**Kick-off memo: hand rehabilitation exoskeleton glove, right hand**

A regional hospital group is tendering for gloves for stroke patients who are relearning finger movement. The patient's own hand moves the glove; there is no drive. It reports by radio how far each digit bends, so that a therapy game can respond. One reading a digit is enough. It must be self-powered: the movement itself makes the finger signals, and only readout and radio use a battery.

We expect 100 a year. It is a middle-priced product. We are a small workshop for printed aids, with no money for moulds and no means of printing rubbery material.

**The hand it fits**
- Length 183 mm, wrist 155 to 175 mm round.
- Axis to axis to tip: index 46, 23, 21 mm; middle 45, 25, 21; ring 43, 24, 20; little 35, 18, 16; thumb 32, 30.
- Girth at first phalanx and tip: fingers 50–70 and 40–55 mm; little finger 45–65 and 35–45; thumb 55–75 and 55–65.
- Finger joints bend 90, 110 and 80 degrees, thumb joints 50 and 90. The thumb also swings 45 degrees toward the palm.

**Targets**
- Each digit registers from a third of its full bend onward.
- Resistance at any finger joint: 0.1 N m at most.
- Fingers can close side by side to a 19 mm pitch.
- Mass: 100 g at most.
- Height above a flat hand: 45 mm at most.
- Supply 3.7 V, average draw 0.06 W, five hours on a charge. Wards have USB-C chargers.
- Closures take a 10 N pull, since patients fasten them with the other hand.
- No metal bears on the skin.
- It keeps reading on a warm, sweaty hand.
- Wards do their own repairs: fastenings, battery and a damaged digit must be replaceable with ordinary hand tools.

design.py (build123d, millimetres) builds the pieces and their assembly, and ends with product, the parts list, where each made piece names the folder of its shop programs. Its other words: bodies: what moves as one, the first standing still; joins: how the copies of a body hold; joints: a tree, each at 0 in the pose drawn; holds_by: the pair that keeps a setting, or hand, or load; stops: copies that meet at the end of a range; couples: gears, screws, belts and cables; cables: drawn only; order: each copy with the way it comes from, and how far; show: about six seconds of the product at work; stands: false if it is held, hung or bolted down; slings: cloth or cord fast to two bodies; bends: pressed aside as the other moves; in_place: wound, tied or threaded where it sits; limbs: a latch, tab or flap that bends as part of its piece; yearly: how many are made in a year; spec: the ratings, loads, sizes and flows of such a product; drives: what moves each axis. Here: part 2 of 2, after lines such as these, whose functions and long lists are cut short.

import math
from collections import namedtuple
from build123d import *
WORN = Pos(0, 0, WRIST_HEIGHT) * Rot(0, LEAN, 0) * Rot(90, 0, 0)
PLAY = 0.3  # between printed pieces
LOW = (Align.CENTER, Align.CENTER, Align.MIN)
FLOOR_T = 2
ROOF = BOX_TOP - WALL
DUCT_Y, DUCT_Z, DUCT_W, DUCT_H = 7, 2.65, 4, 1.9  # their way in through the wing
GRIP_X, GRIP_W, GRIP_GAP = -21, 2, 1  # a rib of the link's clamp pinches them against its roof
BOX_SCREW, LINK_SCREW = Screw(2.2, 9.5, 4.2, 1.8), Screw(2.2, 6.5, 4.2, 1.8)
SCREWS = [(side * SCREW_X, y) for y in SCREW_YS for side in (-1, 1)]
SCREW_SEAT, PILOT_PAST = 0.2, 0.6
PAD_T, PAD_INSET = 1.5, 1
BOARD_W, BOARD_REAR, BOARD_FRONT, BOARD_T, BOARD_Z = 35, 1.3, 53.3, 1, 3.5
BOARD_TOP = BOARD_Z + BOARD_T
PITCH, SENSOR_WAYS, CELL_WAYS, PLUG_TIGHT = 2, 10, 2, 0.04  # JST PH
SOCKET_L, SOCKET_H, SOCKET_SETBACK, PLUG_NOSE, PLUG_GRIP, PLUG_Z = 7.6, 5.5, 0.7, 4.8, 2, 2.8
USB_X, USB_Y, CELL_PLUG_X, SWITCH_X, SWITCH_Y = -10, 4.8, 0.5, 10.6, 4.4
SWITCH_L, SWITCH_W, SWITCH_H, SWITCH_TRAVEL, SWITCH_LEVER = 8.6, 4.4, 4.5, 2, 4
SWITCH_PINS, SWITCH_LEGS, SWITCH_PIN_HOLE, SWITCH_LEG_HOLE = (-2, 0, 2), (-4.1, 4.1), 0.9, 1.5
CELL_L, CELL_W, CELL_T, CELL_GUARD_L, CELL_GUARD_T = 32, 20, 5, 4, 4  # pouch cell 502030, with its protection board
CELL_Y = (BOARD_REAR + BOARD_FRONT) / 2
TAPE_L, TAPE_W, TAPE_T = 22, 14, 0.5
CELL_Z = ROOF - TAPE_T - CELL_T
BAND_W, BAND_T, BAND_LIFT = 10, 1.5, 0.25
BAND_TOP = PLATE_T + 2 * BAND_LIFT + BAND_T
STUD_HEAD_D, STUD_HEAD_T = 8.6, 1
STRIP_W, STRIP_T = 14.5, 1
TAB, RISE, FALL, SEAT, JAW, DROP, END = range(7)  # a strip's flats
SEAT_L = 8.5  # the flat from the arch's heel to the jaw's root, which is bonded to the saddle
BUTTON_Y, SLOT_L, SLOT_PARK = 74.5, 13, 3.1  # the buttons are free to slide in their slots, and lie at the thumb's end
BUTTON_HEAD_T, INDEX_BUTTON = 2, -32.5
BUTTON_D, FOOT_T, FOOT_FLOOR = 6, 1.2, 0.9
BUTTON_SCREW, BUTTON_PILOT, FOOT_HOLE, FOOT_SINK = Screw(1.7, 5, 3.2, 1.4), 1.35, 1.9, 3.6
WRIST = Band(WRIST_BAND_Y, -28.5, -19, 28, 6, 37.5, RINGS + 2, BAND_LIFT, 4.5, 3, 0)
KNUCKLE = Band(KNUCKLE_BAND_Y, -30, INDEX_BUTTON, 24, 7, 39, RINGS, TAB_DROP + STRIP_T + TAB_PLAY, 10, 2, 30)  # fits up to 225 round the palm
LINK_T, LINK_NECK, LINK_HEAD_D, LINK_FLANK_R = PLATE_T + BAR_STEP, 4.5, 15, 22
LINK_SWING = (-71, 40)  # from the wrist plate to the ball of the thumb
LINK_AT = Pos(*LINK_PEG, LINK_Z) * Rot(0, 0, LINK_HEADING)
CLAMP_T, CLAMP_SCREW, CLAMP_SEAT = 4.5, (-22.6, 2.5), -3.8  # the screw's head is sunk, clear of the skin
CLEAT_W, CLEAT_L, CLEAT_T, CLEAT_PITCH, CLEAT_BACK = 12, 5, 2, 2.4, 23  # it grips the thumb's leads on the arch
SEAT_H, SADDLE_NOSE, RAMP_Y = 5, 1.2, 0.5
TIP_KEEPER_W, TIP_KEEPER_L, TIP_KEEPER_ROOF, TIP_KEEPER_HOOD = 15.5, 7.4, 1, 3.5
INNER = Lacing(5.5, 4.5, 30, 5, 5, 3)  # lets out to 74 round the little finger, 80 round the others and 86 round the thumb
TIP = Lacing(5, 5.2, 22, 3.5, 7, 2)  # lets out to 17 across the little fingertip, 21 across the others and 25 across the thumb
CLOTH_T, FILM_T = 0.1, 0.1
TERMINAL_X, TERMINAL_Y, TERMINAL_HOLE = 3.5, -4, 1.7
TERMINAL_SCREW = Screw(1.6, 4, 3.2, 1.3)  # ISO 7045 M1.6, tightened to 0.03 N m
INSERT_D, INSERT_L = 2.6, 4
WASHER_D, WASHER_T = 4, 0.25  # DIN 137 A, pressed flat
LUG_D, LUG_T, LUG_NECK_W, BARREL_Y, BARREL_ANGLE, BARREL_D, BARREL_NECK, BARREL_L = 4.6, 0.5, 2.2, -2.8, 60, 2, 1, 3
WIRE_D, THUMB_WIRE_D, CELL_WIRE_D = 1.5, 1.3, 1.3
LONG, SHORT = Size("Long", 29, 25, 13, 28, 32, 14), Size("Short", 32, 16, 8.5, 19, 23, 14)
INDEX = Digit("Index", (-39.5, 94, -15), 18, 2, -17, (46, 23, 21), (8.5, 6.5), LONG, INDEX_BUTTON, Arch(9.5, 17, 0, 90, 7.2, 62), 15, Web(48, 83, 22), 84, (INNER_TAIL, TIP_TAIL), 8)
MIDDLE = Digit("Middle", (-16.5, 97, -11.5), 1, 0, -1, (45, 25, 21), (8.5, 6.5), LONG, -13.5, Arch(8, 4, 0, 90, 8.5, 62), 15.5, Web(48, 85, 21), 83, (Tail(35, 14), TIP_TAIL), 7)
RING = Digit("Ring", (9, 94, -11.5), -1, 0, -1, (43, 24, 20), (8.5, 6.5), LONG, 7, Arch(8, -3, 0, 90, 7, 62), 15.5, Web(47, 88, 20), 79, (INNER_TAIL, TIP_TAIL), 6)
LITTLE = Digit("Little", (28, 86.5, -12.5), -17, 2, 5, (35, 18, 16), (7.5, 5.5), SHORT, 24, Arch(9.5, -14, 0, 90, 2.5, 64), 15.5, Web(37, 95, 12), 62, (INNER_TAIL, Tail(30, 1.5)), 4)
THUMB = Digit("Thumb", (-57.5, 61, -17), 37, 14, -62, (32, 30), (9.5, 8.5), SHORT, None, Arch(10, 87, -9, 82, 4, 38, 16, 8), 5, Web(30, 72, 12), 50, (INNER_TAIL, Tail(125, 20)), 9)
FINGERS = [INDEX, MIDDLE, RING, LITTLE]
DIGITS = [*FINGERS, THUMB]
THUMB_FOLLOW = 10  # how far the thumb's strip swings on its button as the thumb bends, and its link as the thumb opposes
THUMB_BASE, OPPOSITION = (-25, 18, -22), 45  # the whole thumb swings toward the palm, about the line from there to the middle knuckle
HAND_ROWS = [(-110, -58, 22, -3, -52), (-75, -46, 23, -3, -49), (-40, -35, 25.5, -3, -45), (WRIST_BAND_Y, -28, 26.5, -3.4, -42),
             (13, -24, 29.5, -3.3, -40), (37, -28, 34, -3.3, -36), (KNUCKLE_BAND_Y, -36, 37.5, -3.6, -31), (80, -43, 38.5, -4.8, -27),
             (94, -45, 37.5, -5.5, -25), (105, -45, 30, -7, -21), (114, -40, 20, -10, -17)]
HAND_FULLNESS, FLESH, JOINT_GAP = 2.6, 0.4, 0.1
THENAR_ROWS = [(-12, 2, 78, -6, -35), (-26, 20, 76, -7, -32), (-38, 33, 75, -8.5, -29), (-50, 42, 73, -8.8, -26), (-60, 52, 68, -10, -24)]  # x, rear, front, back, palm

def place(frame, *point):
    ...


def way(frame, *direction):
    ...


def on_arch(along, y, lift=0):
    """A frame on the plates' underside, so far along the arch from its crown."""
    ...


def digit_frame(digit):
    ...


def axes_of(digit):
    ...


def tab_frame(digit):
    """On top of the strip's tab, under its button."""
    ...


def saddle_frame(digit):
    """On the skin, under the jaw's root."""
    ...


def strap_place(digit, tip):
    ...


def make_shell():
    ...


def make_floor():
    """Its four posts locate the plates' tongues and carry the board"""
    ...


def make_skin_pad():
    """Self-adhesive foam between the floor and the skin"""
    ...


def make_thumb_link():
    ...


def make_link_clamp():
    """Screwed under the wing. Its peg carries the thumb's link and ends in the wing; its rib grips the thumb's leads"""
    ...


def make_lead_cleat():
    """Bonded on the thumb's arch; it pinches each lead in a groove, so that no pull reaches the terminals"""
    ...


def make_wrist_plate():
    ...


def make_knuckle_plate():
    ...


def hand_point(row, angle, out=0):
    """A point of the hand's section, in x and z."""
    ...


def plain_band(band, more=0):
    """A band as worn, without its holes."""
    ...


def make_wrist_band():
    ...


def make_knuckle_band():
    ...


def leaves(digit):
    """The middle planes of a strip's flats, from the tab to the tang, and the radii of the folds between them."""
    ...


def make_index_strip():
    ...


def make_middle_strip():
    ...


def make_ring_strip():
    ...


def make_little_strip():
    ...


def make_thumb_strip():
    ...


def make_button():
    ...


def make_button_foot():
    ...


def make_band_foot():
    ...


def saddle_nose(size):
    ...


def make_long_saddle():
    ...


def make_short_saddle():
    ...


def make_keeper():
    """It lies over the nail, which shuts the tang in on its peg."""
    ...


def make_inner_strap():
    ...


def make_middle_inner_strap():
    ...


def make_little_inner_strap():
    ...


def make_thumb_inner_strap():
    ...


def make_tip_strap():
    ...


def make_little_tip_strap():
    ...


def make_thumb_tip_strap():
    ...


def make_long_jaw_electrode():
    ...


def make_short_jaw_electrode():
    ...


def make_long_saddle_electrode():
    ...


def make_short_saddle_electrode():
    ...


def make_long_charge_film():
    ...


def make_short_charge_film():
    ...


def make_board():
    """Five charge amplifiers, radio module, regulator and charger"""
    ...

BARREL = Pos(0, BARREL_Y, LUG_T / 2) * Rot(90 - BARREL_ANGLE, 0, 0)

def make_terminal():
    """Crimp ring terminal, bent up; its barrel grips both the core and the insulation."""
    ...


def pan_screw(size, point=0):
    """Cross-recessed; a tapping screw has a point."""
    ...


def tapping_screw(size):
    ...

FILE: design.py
def make_terminal_insert():
    with BuildPart() as insert:
        Cylinder(INSERT_D / 2, INSERT_L, align=(Align.CENTER, Align.CENTER, Align.MAX))
        Hole(TERMINAL_SCREW.d / 2)
    return insert.part


def make_terminal_washer():
    with BuildPart() as washer:
        Cylinder(WASHER_D / 2, WASHER_T, align=LOW)
        Hole(TERMINAL_HOLE / 2)
    return washer.part


def socket(ways):
    """JST PH side-entry header; its mouth is at y = 0 and faces +y."""
    span = (ways - 1) * PITCH
    with BuildPart() as part:
        with Locations((0, -SOCKET_L / 2)):
            Box(span + 5.9, SOCKET_L, SOCKET_H, align=LOW)
        with Locations((0, -PLUG_NOSE / 2, PLUG_Z)):
            Box(span + 2.8, PLUG_NOSE, 3.6, mode=Mode.SUBTRACT)
            with Locations((0, 0, 2)):  # keyway
                Box(max(span - 1.6, 1.2), PLUG_NOSE, 2, mode=Mode.SUBTRACT)
    return part.part


def plug(ways):
    """JST PH housing, as seated in its header."""
    span = (ways - 1) * PITCH
    with BuildPart() as part:
        with Locations((0, -PLUG_NOSE / 2, PLUG_Z)):
            Box(span + 2.8 + PLUG_TIGHT, PLUG_NOSE, 3.6)
            with Locations((0, 0, 1.9)):  # key
                Box(max(span - 1.8, 1), PLUG_NOSE, 1)
        with Locations((0, PLUG_GRIP / 2, PLUG_Z)):
            Box(span + 3.8, PLUG_GRIP, 4.5)
        with BuildSketch(Plane.XZ.offset(-PLUG_GRIP)):
            with Locations((0, PLUG_Z)):
                with GridLocations(PITCH, 1, ways, 1):
                    Rectangle(1.6, 2, 0)
        extrude(amount=PLUG_GRIP, mode=Mode.SUBTRACT)
    return part.part


def make_switch_body():
    with BuildPart() as body:
        with Locations(Location((0, 0, SWITCH_W / 2), (90, 0, 0))):
            Box(SWITCH_L - 0.4, SWITCH_W - 0.4, SWITCH_H)
            with Locations((0, 0, 0.4)):
                Box(SWITCH_L, SWITCH_W, SWITCH_H - 0.8)  # steel frame
            with Locations((0, 0, SWITCH_H / 2)):
                Box(2.2 + SWITCH_TRAVEL, 1.7, 2, mode=Mode.SUBTRACT)
        with Locations(*[(x, 0, -0.6) for x in SWITCH_PINS]):  # clipped after soldering
            Box(0.6, 0.4, 2.4)
        with Locations(*[(x, 0, -0.6) for x in SWITCH_LEGS]):
            Box(0.3, 1.1, 2.4)
    return body.part


def make_switch_lever():
    with BuildPart() as lever:
        with Locations(Location((-SWITCH_TRAVEL / 2, 0, SWITCH_W / 2), (90, 0, 0))):
            with Locations((0, 0, SWITCH_H / 2 - 0.95)):
                Box(2, 1.5, SWITCH_LEVER + 0.95, align=LOW)
    return lever.part


def make_cell():
    """Pouch cell, with its protection board under tape at the -y end."""
    with BuildPart() as cell:
        with Locations((0, CELL_GUARD_L / 2)):
            Box(CELL_W, CELL_L - CELL_GUARD_L, CELL_T, align=LOW)
        fillet(cell.edges().filter_by(Axis.Y), 0.3 * CELL_T)
        with Locations((0, (CELL_GUARD_L - CELL_L) / 2, CELL_T / 2)):
            Box(CELL_W - 1.5, CELL_GUARD_L, CELL_GUARD_T)
    return cell.part


def make_cell_tape():
    with BuildPart() as tape:
        Box(TAPE_W, TAPE_L, TAPE_T, align=LOW)
    return tape.part


# The dummy hand


def joint_radii(digit):
    first, tip = digit.radii
    return [first + 1, first - 0.3] if digit is THUMB else [first + 1, first, tip + 0.8]


def phalanx(digit, index):
    """A link of the dummy's digit, from its own axis; it is pressed in where the strap and the strip lie."""
    balls, length, last = joint_radii(digit), digit.links[index], index == len(digit.links) - 1
    cup, radius = balls[index] + JOINT_GAP, digit.radii[last]
    at = strap_place(digit, last) - sum(digit.links[:index])
    half = (INNER, TIP)[last].width / 2 + 0.05
    with BuildPart() as link:
        with BuildSketch():
            with BuildLine():
                start = RadiusArc((0, -balls[0]), (balls[0], 0), -balls[0]) if index == 0 else CenterArc((0, 0), cup, 90, -72)
                if index and not last:
                    shaft = Line(start @ 1, (balls[index + 1], length))
                else:
                    shaft = Polyline(start @ 1, (radius + FLESH, at - half), (radius, at - half), (radius, at + half), (radius + FLESH, at + half))
                if last:
                    end = Bezier(shaft @ 1, (radius + FLESH, length - 1.5), (radius / 2, length), (0, length))
                else:
                    if index == 0:
                        Line(shaft @ 1, (balls[1], length))
                    end = CenterArc((0, length), balls[index + 1], 0, 90)
                Line(end @ 1, start @ 0)
            make_face()
        revolve(axis=Axis.Y)
        if last or index == 0:
            bed = (at - TIP_KEEPER_L, length) if last else (digit.root - SEAT_L, digit.root + saddle_nose(digit.size) + 1)
            with Locations((0, sum(bed) / 2, radius)):
                Box(STRIP_W, bed[1] - bed[0], 2, align=LOW, mode=Mode.SUBTRACT)
        if last:
            with BuildSketch(Plane.XZ.offset(-at - half - 0.5)):
                Circle(radius - 0.2)
                Circle(radius - 1.2, mode=Mode.SUBTRACT)
            curve = extrude(amount=-2 * length, mode=Mode.PRIVATE)
            with BuildSketch():
                with Locations((0, length - 3)):
                    Ellipse(radius * 0.7, digit.nail + 3)
            add(curve & extrude(amount=radius, mode=Mode.PRIVATE))  # nail
    return link.part


def hand_body(out=0):
    with BuildPart() as hand:
        for row in HAND_ROWS:
            with BuildSketch(Plane.XZ.offset(-row[0])):
                with BuildLine():
                    add(Edge.make_spline([hand_point(row, angle, out) for angle in range(-90, 270, 30)], periodic=True, parameters=list(range(13))))
                make_face()
        loft()
    return hand.part


def knuckle_cup(digit):
    cup = joint_radii(digit)[0] + JOINT_GAP
    with BuildPart() as room:
        with BuildSketch(digit_frame(digit)):
            with BuildLine():
                arc = RadiusArc((0, -cup), (cup, 0), -cup)
                Polyline(arc @ 1, (cup - 0.4, strap_place(digit, False)), (0, strap_place(digit, False)), arc @ 0)
            make_face()
        revolve(axis=Axis(digit.knuckle, way(digit_frame(digit), 0, 1, 0)))
    return room.part


def make_palm():
    with BuildPart() as palm:
        add(hand_body())
        for finger in FINGERS:
            add(knuckle_cup(finger), mode=Mode.SUBTRACT)
        for band in (WRIST, KNUCKLE):  # each band presses an open groove into the flesh
            add(plain_band(band, JOINT_GAP), mode=Mode.SUBTRACT)
        with Locations(on_arch(WRIST.under_stud, WRIST.y, -BAND_TOP), on_arch(INDEX_BUTTON, BUTTON_Y, -KNUCKLE.drop - BAND_T - PLAY - FOOT_T)):
            Cylinder(STUD_HEAD_D / 2 + PLAY, BAND_TOP, align=LOW, mode=Mode.SUBTRACT)
        split(bisect_by=Plane(WORN.inverse()))
    return palm.part


def make_thumb_metacarpal():
    """The ball of the thumb, with its web."""
    with BuildPart() as ball:
        for x, rear, front, back, under in THENAR_ROWS:
            with BuildSketch(Plane.YZ.offset(x)):
                with Locations(((rear + front) / 2, (back + under) / 2)):
                    Ellipse((front - rear) / 2, (back - under) / 2)
        loft()
        add(hand_body(JOINT_GAP), mode=Mode.SUBTRACT)
        add(knuckle_cup(THUMB), mode=Mode.SUBTRACT)
    return ball.part


def link_frame(digit, index):
    return WORN * digit_frame(digit) * Pos(0, sum(digit.links[:index]), 0)


def at_saddle(digit):
    return link_frame(digit, 0) * saddle_frame(digit)


def at_lining(digit):
    return at_saddle(digit) * Rot(0, 0, 90)


def terminal_frames(digit):
    """The jaw's terminal, then the saddle's."""
    return [at_saddle(digit) * Pos(side * TERMINAL_X, TERMINAL_Y, SEAT_H + STRIP_T + CLOTH_T) for side in (-1, 1)]


def at_strap(digit, tip):
    return link_frame(digit, 0) * Pos(0, strap_place(digit, tip), 0)


LONG_DIGITS, SHORT_DIGITS = [INDEX, MIDDLE, RING], [LITTLE, THUMB]
SENSOR_SOCKET_AT = WORN * Pos(0, BOARD_FRONT - SOCKET_SETBACK, BOARD_TOP)
CELL_SOCKET_AT = WORN * Pos(CELL_PLUG_X, BOARD_REAR + SOCKET_SETBACK, BOARD_TOP) * Rot(0, 0, 180)
SWITCH_AT = WORN * Pos(SWITCH_X, SWITCH_Y, BOARD_TOP)
CLEAT_AT = link_frame(THUMB, 0) * leaves(THUMB)[0][FALL].location * Pos(0, -CLEAT_BACK, STRIP_T / 2)

if __name__ == "__main__":
    screw, button_screw, button_foot = tapping_screw(BOX_SCREW), tapping_screw(BUTTON_SCREW), make_button_foot()
    terminal, terminal_screw, insert, washer = make_terminal(), pan_screw(TERMINAL_SCREW), make_terminal_insert(), make_terminal_washer()
    button, keeper, inner, tip = make_button(), make_keeper(), make_inner_strap(), make_tip_strap()
    long_saddle, long_upper, long_lower, long_film = make_long_saddle(), make_long_jaw_electrode(), make_long_saddle_electrode(), make_long_charge_film()
    short_saddle, short_upper, short_lower, short_film = make_short_saddle(), make_short_jaw_electrode(), make_short_saddle_electrode(), make_short_charge_film()
    assembly = Compound(children=[
        WORN * make_shell(),  # Shell-1
        WORN * make_floor(),  # Floor-1
        WORN * Pos(0, 0, -FLOOR_T - PAD_T) * make_skin_pad(),  # Skin pad-1
        WORN * make_wrist_plate(),  # Wrist plate-1
        WORN * make_knuckle_plate(),  # Knuckle plate-1
        WORN * make_wrist_band(),  # Wrist band-1
        WORN * make_knuckle_band(),  # Knuckle band-1
        WORN * LINK_AT * make_thumb_link(),  # Thumb link-1
        WORN * make_link_clamp(),  # Link clamp-1
        CLEAT_AT * make_lead_cleat(),  # Lead cleat-1
        *[WORN * Pos(x, y, SCREW_SEAT) * Rot(180, 0, 0) * screw for x, y in SCREWS],  # Screw
        WORN * Pos(*CLAMP_SCREW, CLAMP_SEAT) * Rot(180, 0, 0) * tapping_screw(LINK_SCREW),  # Link screw-1
        WORN * Pos(0, 0, BOARD_Z) * make_board(),  # Board-1
        SENSOR_SOCKET_AT * socket(SENSOR_WAYS),  # Sensor socket-1
        SENSOR_SOCKET_AT * plug(SENSOR_WAYS),  # Sensor plug-1
        CELL_SOCKET_AT * socket(CELL_WAYS),  # Cell socket-1
        CELL_SOCKET_AT * plug(CELL_WAYS),  # Cell plug-1
        SWITCH_AT * make_switch_body(),  # Switch-1
        SWITCH_AT * make_switch_lever(),  # Switch lever-1
        WORN * Pos(0, CELL_Y, CELL_Z) * make_cell(),  # Cell-1
        WORN * Pos(0, CELL_Y + CELL_GUARD_L / 2, ROOF - TAPE_T) * make_cell_tape(),  # Cell tape-1
        link_frame(INDEX, 0) * make_index_strip(),  # Index strip-1
        link_frame(MIDDLE, 0) * make_middle_strip(),  # Middle strip-1
        link_frame(RING, 0) * make_ring_strip(),  # Ring strip-1
        link_frame(LITTLE, 0) * make_little_strip(),  # Little strip-1
        link_frame(THUMB, 0) * make_thumb_strip(),  # Thumb strip-1
        *[WORN * tab_frame(d) * button for d in DIGITS],  # Button
        WORN * tab_frame(INDEX) * make_band_foot(),  # Band foot-1
        *[WORN * tab_frame(d) * button_foot for d in DIGITS[1:]],  # Button foot
        *[WORN * tab_frame(d) * Pos(0, 0, -FOOT_FLOOR) * Rot(180, 0, 0) * button_screw for d in DIGITS],  # Button screw
        *[at_strap(d, True) * Pos(0, 0, d.radii[1]) * keeper for d in DIGITS],  # Keeper
        *[at_saddle(d) * long_saddle for d in LONG_DIGITS],  # Long saddle
        *[at_saddle(d) * short_saddle for d in SHORT_DIGITS],  # Short saddle
        *[at_lining(d) * long_upper for d in LONG_DIGITS],  # Long jaw electrode
        *[at_lining(d) * short_upper for d in SHORT_DIGITS],  # Short jaw electrode
        *[at_lining(d) * long_lower for d in LONG_DIGITS],  # Long saddle electrode
        *[at_lining(d) * short_lower for d in SHORT_DIGITS],  # Short saddle electrode
        *[at_lining(d) * long_film for d in LONG_DIGITS],  # Long charge film
        *[at_lining(d) * short_film for d in SHORT_DIGITS],  # Short charge film
        *[frame * terminal for d in DIGITS for frame in terminal_frames(d)],  # Terminal
        *[frame * Pos(0, 0, -CLOTH_T) * insert for d in DIGITS for frame in terminal_frames(d)],  # Terminal insert
        *[frame * Pos(0, 0, LUG_T) * washer for d in DIGITS for frame in terminal_frames(d)],  # Terminal washer
        *[frame * Pos(0, 0, LUG_T + WASHER_T) * terminal_screw for d in DIGITS for frame in terminal_frames(d)],  # Terminal screw
        *[at_strap(d, False) * inner for d in (INDEX, RING)],  # Inner strap
        at_strap(MIDDLE, False) * make_middle_inner_strap(),  # Middle inner strap-1
        at_strap(LITTLE, False) * make_little_inner_strap(),  # Little inner strap-1
        at_strap(THUMB, False) * make_thumb_inner_strap(),  # Thumb inner strap-1
        *[at_strap(d, True) * tip for d in LONG_DIGITS],  # Tip strap
        at_strap(LITTLE, True) * make_little_tip_strap(),  # Little tip strap-1
        at_strap(THUMB, True) * make_thumb_tip_strap(),  # Thumb tip strap-1
        WORN * make_palm(),  # Palm-1
        link_frame(INDEX, 0) * phalanx(INDEX, 0),  # Index first phalanx-1
        link_frame(INDEX, 1) * phalanx(INDEX, 1),  # Index second phalanx-1
        link_frame(INDEX, 2) * phalanx(INDEX, 2),  # Index end phalanx-1
        link_frame(MIDDLE, 0) * phalanx(MIDDLE, 0),  # Middle first phalanx-1
        link_frame(MIDDLE, 1) * phalanx(MIDDLE, 1),  # Middle second phalanx-1
        link_frame(MIDDLE, 2) * phalanx(MIDDLE, 2),  # Middle end phalanx-1
        link_frame(RING, 0) * phalanx(RING, 0),  # Ring first phalanx-1
        link_frame(RING, 1) * phalanx(RING, 1),  # Ring second phalanx-1
        link_frame(RING, 2) * phalanx(RING, 2),  # Ring end phalanx-1
        link_frame(LITTLE, 0) * phalanx(LITTLE, 0),  # Little first phalanx-1
        link_frame(LITTLE, 1) * phalanx(LITTLE, 1),  # Little second phalanx-1
        link_frame(LITTLE, 2) * phalanx(LITTLE, 2),  # Little end phalanx-1
        WORN * make_thumb_metacarpal(),  # Thumb metacarpal-1
        link_frame(THUMB, 0) * phalanx(THUMB, 0),  # Thumb first phalanx-1
        link_frame(THUMB, 1) * phalanx(THUMB, 1),  # Thumb end phalanx-1
    ])

YELLOW, SOFT_YELLOW, SKIN = "#f7cd3d plastic", "#f7cd3d rubber", "#c48a78 plastic"
DUMMY = {"bought": "jointed dummy hand, right, 183 long", "material": "PU foam", "finish": SKIN, "prop": True}
SWITCH = "miniature right-angle slide switch with short legs, 12 V 0.1 A"


def made(name, material, finish=YELLOW, **more):
    return {name: {"folder": name.lower().replace(" ", "_"), "material": material, "finish": finish, **more}}


def xyz(frame, *point):
    return [round(v, 3) for v in place(frame, *point)]


def toward(frame, *direction):
    return [round(v, 5) for v in way(frame, *direction)]


def body_name(digit, index):
    return f"{digit.name.lower()} {'end' if index == len(digit.links) - 1 else ('first', 'second')[index]} phalanx"


def joint_names(digit):
    return [f"{digit.name.lower()} {axis}" for axis in axes_of(digit)]


def copies(digit):
    """The names of a digit's copies."""
    size, n = digit.size.name, DIGITS.index(digit) + 1
    k = (LONG_DIGITS if digit.size is LONG else SHORT_DIGITS).index(digit) + 1
    return {"strip": f"{digit.name} strip-1", "jaw": f"{digit.name.lower()} jaw", "saddle": f"{size} saddle-{k}", "keeper": f"Keeper-{n}", "button": f"Button-{n}",
            "upper": f"{size} jaw electrode-{k}", "lower": f"{size} saddle electrode-{k}", "film": f"{size} charge film-{k}",
            "foot": "Band foot-1" if digit is INDEX else f"Button foot-{n - 1}", "button screw": f"Button screw-{n}",
            **{key: [f"{piece}-{2 * n - 1}", f"{piece}-{2 * n}"]
               for key, piece in (("terminals", "Terminal"), ("inserts", "Terminal insert"), ("washers", "Terminal washer"), ("screws", "Terminal screw"))},
            "inner": f"Inner strap-{(INDEX, RING).index(digit) + 1}" if digit in (INDEX, RING) else f"{digit.name} inner strap-1",
            "tip": f"Tip strap-{n}" if digit.size is LONG else f"{digit.name} tip strap-1",
            "links": [body_name(digit, i).capitalize() + "-1" for i in range(len(digit.links))]}


bodies = {"hand": ["Shell-1"], "switch": ["Switch lever-1"], "thumb link": ["Thumb link-1"],
          "thumb tab": [copies(THUMB)[key] for key in ("button", "foot", "button screw")], "thumb metacarpal": ["Thumb metacarpal-1"]}
bends = [["Thumb strip-1", "Thumb link-1"]]
joints = [{"name": "thumb base", "type": "hinge", "on": "hand", "moves": "thumb metacarpal", "at": xyz(WORN, *THUMB_BASE),
           "axis": toward(WORN, *(Vector(THUMB_BASE) - Vector(MIDDLE.knuckle)).normalized()), "range": [0, OPPOSITION], "holds_by": "hand"}]
joins, limbs, slings, couples, digit_groups = [], [], [], [], []
for digit in DIGITS:
    c, last, seat, name = copies(digit), len(digit.links) - 1, at_saddle(digit), digit.name.lower()
    on_saddle = [c["strip"], c["saddle"], c["inner"], c["upper"], c["lower"], c["film"], *c["inserts"], *c["terminals"], *c["washers"], *c["screws"]]
    on_saddle += ["Lead cleat-1"] if digit is THUMB else []
    base = "thumb metacarpal" if digit is THUMB else "hand"
    level = Rot(0, 0 if digit is THUMB else -digit.roll, 0)  # a finger's axes lie level, however its strip sits
    for i, (axis, span) in enumerate(zip(joint_names(digit), axes_of(digit).values())):
        bodies[body_name(digit, i)] = [c["links"][i]] + {0: on_saddle, last: [c["keeper"], c["tip"]]}.get(i, [])
        joints.append({"name": axis, "type": "hinge", "on": body_name(digit, i - 1) if i else base, "moves": body_name(digit, i),
                       "at": xyz(link_frame(digit, i), 0, 0, 0), "axis": toward(link_frame(digit, i) * level, -1, 0, 0), "range": list(span), "holds_by": "hand"})
    limbs.append({"name": c["jaw"], "of": c["strip"], "with": [c["upper"]], "at": xyz(seat, 0, 0, SEAT_H + STRIP_T / 2), "axis": toward(seat, -1, 0, 0),
                  "box": [[-STRIP_W, digit.root, 0], [STRIP_W, digit.keeper + TIP_KEEPER_L, digit.keeper]], "range": [0, digit.size.shut]})
    couples.append({"follows": c["jaw"], "drive": joints[-last]["name"], "ratio": round(digit.size.shut / joints[-last]["range"][1], 3), "between": [c["upper"], c["keeper"]]})
    # The arch folds between hand and saddle, the web between jaw and keeper, and the electrode's tab at the jaw's root
    slings += [[c["strip"], "thumb tab" if digit is THUMB else "hand", body_name(digit, 0)], [c["jaw"], c["jaw"], body_name(digit, last)],
               [c["upper"], body_name(digit, 0), c["jaw"]]]
    joins += [[c["strip"], c["saddle"], "glue"], *[[insert, c["saddle"], "press"] for insert in c["inserts"]],
              [c["upper"], c["jaw"], "glue"], [c["lower"], c["saddle"], "glue"], [c["film"], c["lower"], "glue"]]
    bends.append([c["jaw"], c["keeper"]])
    up, ahead = toward(seat, 0, 0, 1), toward(seat, 0, 1, 0)
    above, below = [toward(WORN * tab_frame(digit), 0, 0, side) for side in (1, -1)]
    digit_groups += [
        {"group": f"{name} lined strip", "steps": [
            {"put": [c["keeper"]]}, {"put": [c["strip"]], "in_place": "threaded"}, {"put": [c["upper"]], "from": ahead, "travel": 10},
            *([{"put": ["Lead cleat-1"], "from": toward(CLEAT_AT, 0, 0, 1), "travel": 10}] if digit is THUMB else [])]},
        {"group": f"{name} unit", "steps": [
            {"put": [c["saddle"]]}, {"put": c["inserts"], "from": up, "travel": 10},
            {"put": [c["lower"]], "from": up, "travel": 10}, {"put": [c["film"]], "from": up, "travel": 10},
            {"put": [f"@{name} lined strip"], "from": up, "travel": 10},  # the saddle electrode's tab is drawn up through its window
            {"put": c["terminals"], "from": up, "travel": 20},  # crimped to their leads; once screwed down they get a coat of clear lacquer against sweat
            {"put": c["washers"], "from": up, "travel": 20}, {"put": c["screws"], "from": up, "travel": 20}]},
        {"put": [c["button"]], "from": above, "travel": 10}, {"put": [f"@{name} unit"], "from": below, "travel": 50},
        {"put": [c["foot"]], "from": below, "travel": 10}, {"put": [c["button screw"]], "from": below, "travel": 10}]

# Electrics. There is no drive and so no stop button: the wearer's hand moves every axis.
#   VBUS   5 V, 0.1 A from the USB-C socket, to the charger only; the plug goes in with the wrist band unbuttoned, off the hand
#   VBAT   3.7 V pouch cell, 250 mAh, with its protection board; red and black leads to the cell plug; 25 mA at most, through the slide switch
#   +3V3   regulator, for the radio module, the amplifiers and the lamp; about 15 mA, so a charge lasts some 15 hours
#   Forks  make their own charge. Each jaw's lead goes to its charge amplifier and each saddle's to the 1.65 V bias, through the sensor plug:
#          thumb black and red, index white and pink, middle green and yellow, ring violet and grey, little orange and brown
# The fingers' leads stand in loops about 3 longer than a knuckle bent to 90 degrees takes
FINGER_LEADS = {"#f4f1e6": [(-38, 87.5, 22.5), (-19, 75, 30), (-7.5, 68, 21)], "#e8738a": [(-33, 91, 23), (-14.5, 76, 31), (-5.5, 68.5, 21)],
                "#4fa35a": [(-14.5, 94.5, 26.5), (-8.5, 79, 33), (-3, 68, 23)], "#f5dc3a": [(-10.5, 97, 26.5), (-6, 80.5, 33), (-1, 69, 23)],
                "#80588f": [(8.5, 95, 25.5), (5.5, 80.5, 32), (3.5, 68.5, 22)], "#85857f": [(14, 97, 25), (10, 80, 31), (7.5, 67, 21.5)],
                "#f0511e": [(27.5, 92.5, 23), (19.5, 79, 28.5), (13, 66.5, 20)], "#8a5a42": [(32.5, 91, 23), (24, 78.5, 28), (16, 65.5, 20)]}
# The thumb's leads bow from the terminals to the cleat, and loop from there to the wing: 103 in all, where the thumb's base and knuckle at their limits take 91 and the bends 6
THUMB_BOWS = [[(-8, 13.5, 5.5), (-7.5, 9, 4.5), (-2.5, 6, 1.5)], [(2, 17, 4), (-3, 14, 2.5), (-3.5, 10, 1)]]  # from the cleat
THUMB_LEADS = {"#1c1c1c": [(-66, 21.5, 13), (-56.5, 17.5, 25.5), (-46, 11, 25.5), (-42.5, 8, 8.5), (-39, 7, 4.5), (-30, 6.2, DUCT_Z), (-25, 6.2, DUCT_Z), (-19, 6.2, DUCT_Z),
                           (-8, 9, DUCT_Z), (-6, 25, DUCT_Z), (-7.6, 40, DUCT_Z), (-13.5, 47.5, DUCT_Z + 0.2), (-15.6, 54, 5.6), (-13, 61, 7.3)],
               "#b3202a": [(-66, 24, 11), (-61, 23, 19.5), (-53, 21.5, 28), (-42.5, 16.5, 27.5), (-39.5, 12, 10.5), (-36.5, 10, 4.5), (-30, 7.8, DUCT_Z), (-25, 7.8, DUCT_Z), (-19, 7.8, DUCT_Z),
                           (-9.5, 10, DUCT_Z), (-7.6, 25, DUCT_Z), (-9, 40, DUCT_Z), (-14.5, 46, DUCT_Z), (-14, 54, 5.2), (-11, 62, 5.2)]}
CELL_LEADS = {"#b3202a": [(-6, 11.4, 10.4), (-9, 4, 9.8), (-10.3, -2, 9), (-12.8, -12, 7), (-11.5, -21, 4), (-5, -25, 3), (0.5, -18, 5.5)],
              "#1c1c1c": [(6, 11.4, 10.4), (9.5, 4, 10), (12, -3, 8), (11.5, -15, 5.4), (8, -25, 3), (2, -31, 4.5), (-2.5, -26, 7), (-1.5, -14, 7.8)]}


def on_hand(point):
    return ["hand", xyz(WORN, *point)]


def into_plug(frame, x):
    return [["hand", xyz(frame, x, PLUG_GRIP + 2, PLUG_Z), toward(frame, 0, -1, 0)], ["hand", xyz(frame, x, PLUG_GRIP / 2, PLUG_Z), toward(frame, 0, -1, 0)]]


def lead(digit, side, colour, points, way_number, diameter):
    barrel, straight = terminal_frames(digit)[side] * BARREL, BARREL_L if digit is THUMB else 2 * BARREL_L
    start = [[body_name(digit, 0), xyz(barrel, 0, 0, BARREL_NECK + along), toward(barrel, 0, 0, 1)] for along in (BARREL_L / 2, straight)]
    if digit is THUMB:
        start += [[body_name(digit, 0), xyz(CLEAT_AT, *point)] for point in THUMB_BOWS[side]]
        start += [[body_name(digit, 0), xyz(CLEAT_AT, (side - 0.5) * CLEAT_PITCH, end * CLEAT_L / 2, GRIP_GAP / 2), toward(CLEAT_AT, 0, -1, 0)] for end in (1, -1)]
    return {"d": diameter, "finish": f"{colour} plastic",
            "through": [*start, *map(on_hand, points), *into_plug(SENSOR_SOCKET_AT, (way_number - (SENSOR_WAYS - 1) / 2) * PITCH)]}


def fist(share, digits=DIGITS):
    """Bends the digits so far toward a fist; each jaw follows its finger."""
    move = {}
    for digit in digits:
        move |= {name: share * angle for name, angle in zip(joint_names(digit), (28, 75) if digit is THUMB else (30, 90, 50))}
        if digit is THUMB:
            move["thumb swivel"] = share * THUMB_FOLLOW
    return move


def oppose(share):
    """Swings the thumb so far toward the palm; its link follows."""
    return {"thumb base": share * OPPOSITION, "link swing": share * THUMB_FOLLOW}


BACK, PALM, WRISTWARD, TIPWARD = [toward(WORN, *d) for d in ((0, 0, 1), (0, 0, -1), (0, -1, 0), (0, 1, 0))]

product = {
    "name": "Self-powered finger-motion glove",
    "yearly": 100,
    "pieces": {
        **made("Shell", "PA12"), **made("Floor", "PA12"), **made("Link clamp", "PA12"), **made("Lead cleat", "PA12"),
        **made("Skin pad", "foam", "#f7cd3d foam"),
        **made("Wrist plate", "PA12"), **made("Knuckle plate", "PA12"), **made("Keeper", "PA12"), **made("Button", "PA12"),
        **made("Button foot", "PA12"), **made("Band foot", "PA12"),

        **made("Thumb link", "rubber"),
        **{k: v for d in DIGITS for k, v in made(f"{d.name} strip", "rubber", flexible=True).items()},
        **{k: v for name in ["Wrist band", "Knuckle band", "Inner strap", "Middle inner strap", "Little inner strap", "Thumb inner strap",
                             "Tip strap", "Little tip strap", "Thumb tip strap"] for k, v in made(name, "silicone", SOFT_YELLOW, flexible=True).items()},
        **{k: v for size in ("Long", "Short") for k, v in {
            **made(f"{size} saddle", "PA12", "#f7cd3d paint"), **made(f"{size} charge film", "PET", "#e6dfcd plastic", flexible=True),
            **made(f"{size} jaw electrode", "fabric", "dark grey fabric", flexible=True), **made(f"{size} saddle electrode", "fabric", "dark grey fabric", flexible=True)}.items()},
        **made("Board", "FR4", "green"),
        **{name: {"bought": f"TAPPING {size.d}x{size.length}"} for name, size in (("Screw", BOX_SCREW), ("Link screw", LINK_SCREW), ("Button screw", BUTTON_SCREW))},
        "Terminal screw": {"bought": f"ISO7045 M{TERMINAL_SCREW.d}x{TERMINAL_SCREW.length}"},
        "Terminal insert": {"bought": f"INSERT M{TERMINAL_SCREW.d}x{INSERT_L}"},
        "Terminal washer": {"bought": "curved spring washer DIN 137 A for M1.6, 1.7 x 4 x 0.25, 0.5 high when free", "material": "stainless spring steel 301", "finish": "stainless steel", "grams": 0.02},
        "Terminal": {"bought": "crimp ring terminal M1.6 with insulation grip, 0.2 mm2", "material": "brass", "finish": "tin", "grams": 0.13},
        "Sensor socket": {"bought": "JST S10B-PH-SM4-TB header, 10 ways, 2 A", "material": "nylon", "finish": "white plastic", "grams": 1.2},
        "Sensor plug": {"bought": "JST PHR-10 plug with crimp contacts, 2 A", "material": "nylon", "finish": "white plastic", "grams": 0.7},
        "Cell socket": {"bought": "JST S2B-PH-SM4-TB header, 2 ways, 2 A", "material": "nylon", "finish": "white plastic", "grams": 0.4},
        "Cell plug": {"bought": "JST PHR-2 plug with crimp contacts, 2 A", "material": "nylon", "finish": "white plastic", "grams": 0.15},
        "Switch": {"bought": SWITCH, "material": "zinc steel", "finish": "zinc steel", "grams": 0.37},
        "Switch lever": {"bought": SWITCH, "material": "pom", "finish": "black plastic", "grams": 0.04},
        "Cell": {"bought": f"lithium polymer pouch cell 502030, 3.7 V, 250 mAh, {CELL_T} x {CELL_W} x {CELL_L} with protection board, with leads", "material": "foil pouch, lithium polymer",
                 "finish": "silver foil", "grams": 6.5},
        "Cell tape": {"bought": "double-sided foam tape pad 22 x 14 x 0.5", "material": "foam", "finish": "white foam", "grams": 0.05},
        "Palm": DUMMY, "Thumb metacarpal": DUMMY,
        **{copy[:-2]: DUMMY for d in DIGITS for copy in copies(d)["links"]},
    },
    "bodies": bodies,
    "joins": joins + [["Lead cleat-1", "Thumb strip-1", "glue"], ["Skin pad-1", "Floor-1", "glue"], ["Cell tape-1", "Shell-1", "glue"], ["Cell-1", "Cell tape-1", "glue"],
                      *[[part, "Board-1", "solder"] for part in ("Sensor socket-1", "Cell socket-1", "Switch-1")],
                      ["Sensor plug-1", "Sensor socket-1", "press"], ["Cell plug-1", "Cell socket-1", "press"]],  # held by their contacts and friction lock
    "joints": joints + [{"name": "link swing", "type": "hinge", "on": "hand", "moves": "thumb link", "at": xyz(WORN * LINK_AT, 0, 0, LINK_T / 2),
                         "axis": toward(WORN, 0, 0, -1), "range": list(LINK_SWING), "holds_by": "hand"},
                        {"name": "thumb swivel", "type": "hinge", "on": "thumb link", "moves": "thumb tab", "at": xyz(WORN * tab_frame(THUMB), 0, 0, 0),
                         "axis": toward(WORN, 0, 0, -1), "holds_by": "hand"},
                        {"name": "power switch", "type": "slide", "on": "hand", "moves": "switch", "at": xyz(SWITCH_AT, 0, 0, SWITCH_W / 2),
                         "axis": toward(SWITCH_AT, 1, 0, 0), "range": [0, SWITCH_TRAVEL], "holds_by": ["Switch lever-1", "Switch-1"]}],
    "stops": [{"joint": "link swing", "at": LINK_SWING[0], "between": ["Thumb link-1", "Wrist plate-1"]}],
    "limbs": limbs,
    "couples": couples,
    "slings": slings,
    "bends": bends,
    "drives": [],
    "cables": [*[lead(THUMB, k, colour, points, k, THUMB_WIRE_D) for k, (colour, points) in enumerate(THUMB_LEADS.items())],
               *[lead(FINGERS[k // 2], k % 2, colour, points, k + 2, WIRE_D) for k, (colour, points) in enumerate(FINGER_LEADS.items())],
               *[{"d": CELL_WIRE_D, "finish": f"{colour} plastic", "through": [*map(on_hand, points), *into_plug(CELL_SOCKET_AT, (k - 0.5) * PITCH)]}
                 for k, (colour, points) in enumerate(CELL_LEADS.items())]],
    "order": [
        {"put": ["Floor-1"]},
        {"put": ["Wrist plate-1", "Knuckle plate-1"], "from": BACK, "travel": 15},
        {"group": "board", "steps": [{"put": ["Board-1"]}, {"put": ["Sensor socket-1", "Cell socket-1"], "from": BACK, "travel": 10},
                                     {"put": ["Switch-1", "Switch lever-1"], "from": BACK, "travel": 10}]},
        {"put": ["@board"], "from": BACK, "travel": 20},
        {"group": "cover", "steps": [{"put": ["Shell-1"]}, {"put": ["Cell tape-1"], "from": PALM, "travel": 20}, {"put": ["Cell-1"], "from": PALM, "travel": 20}]},
        {"put": ["@cover"], "from": BACK, "travel": 30},  # the thumb's leads are drawn through the duct and under the board first
        {"group": "link", "steps": [{"put": ["Link clamp-1"]}, {"put": ["Thumb link-1"], "from": BACK, "travel": 10}]},
        {"put": ["@link"], "from": PALM, "travel": 10},
        {"put": [*[f"Screw-{k + 1}" for k in range(len(SCREWS))], "Link screw-1"], "from": PALM, "travel": 20},
        {"put": ["Skin pad-1"], "from": PALM, "travel": 10},
        {"put": ["Sensor plug-1"], "from": TIPWARD, "travel": 10},  # each lead's crimp contact clicks into it when its digit is on
        {"put": ["Cell plug-1"], "from": WRISTWARD, "travel": 10},
        *digit_groups,
        {"put": ["Palm-1", "Thumb metacarpal-1", *[copy for d in DIGITS for copy in copies(d)["links"]]], "from": PALM, "travel": 80},
        {"put": ["Wrist band-1", "Knuckle band-1"], "in_place": "threaded"},  # bands and straps are then buttoned on their studs and pegs
        *[{"put": [copies(d)["inner"]], "in_place": "threaded"} for d in DIGITS],
        {"put": [copies(d)["tip"] for d in DIGITS], "in_place": "threaded"}],
    "show": [{"move": {"power switch": SWITCH_TRAVEL}, "seconds": 0.3},
             {"move": fist(1, [INDEX]), "seconds": 0.6},
             {"move": fist(0, [INDEX]) | fist(1, [MIDDLE]), "seconds": 0.6},
             {"move": fist(0, [MIDDLE]) | fist(1, [RING]), "seconds": 0.6},
             {"move": fist(0, [RING]) | fist(1, [LITTLE]), "seconds": 0.6},
             {"move": fist(0, [LITTLE]) | fist(1, [THUMB]), "seconds": 0.6},
             {"move": fist(0) | oppose(1), "seconds": 0.6},
             {"move": oppose(0), "seconds": 0.6},
             {"move": fist(1), "seconds": 1.2},
             {"move": fist(0), "seconds": 1.2}],
    "stands": False,
    "spec": {"grams": 80, "volts": 3.7, "watts": 0.06, "run_hours": 5},
}
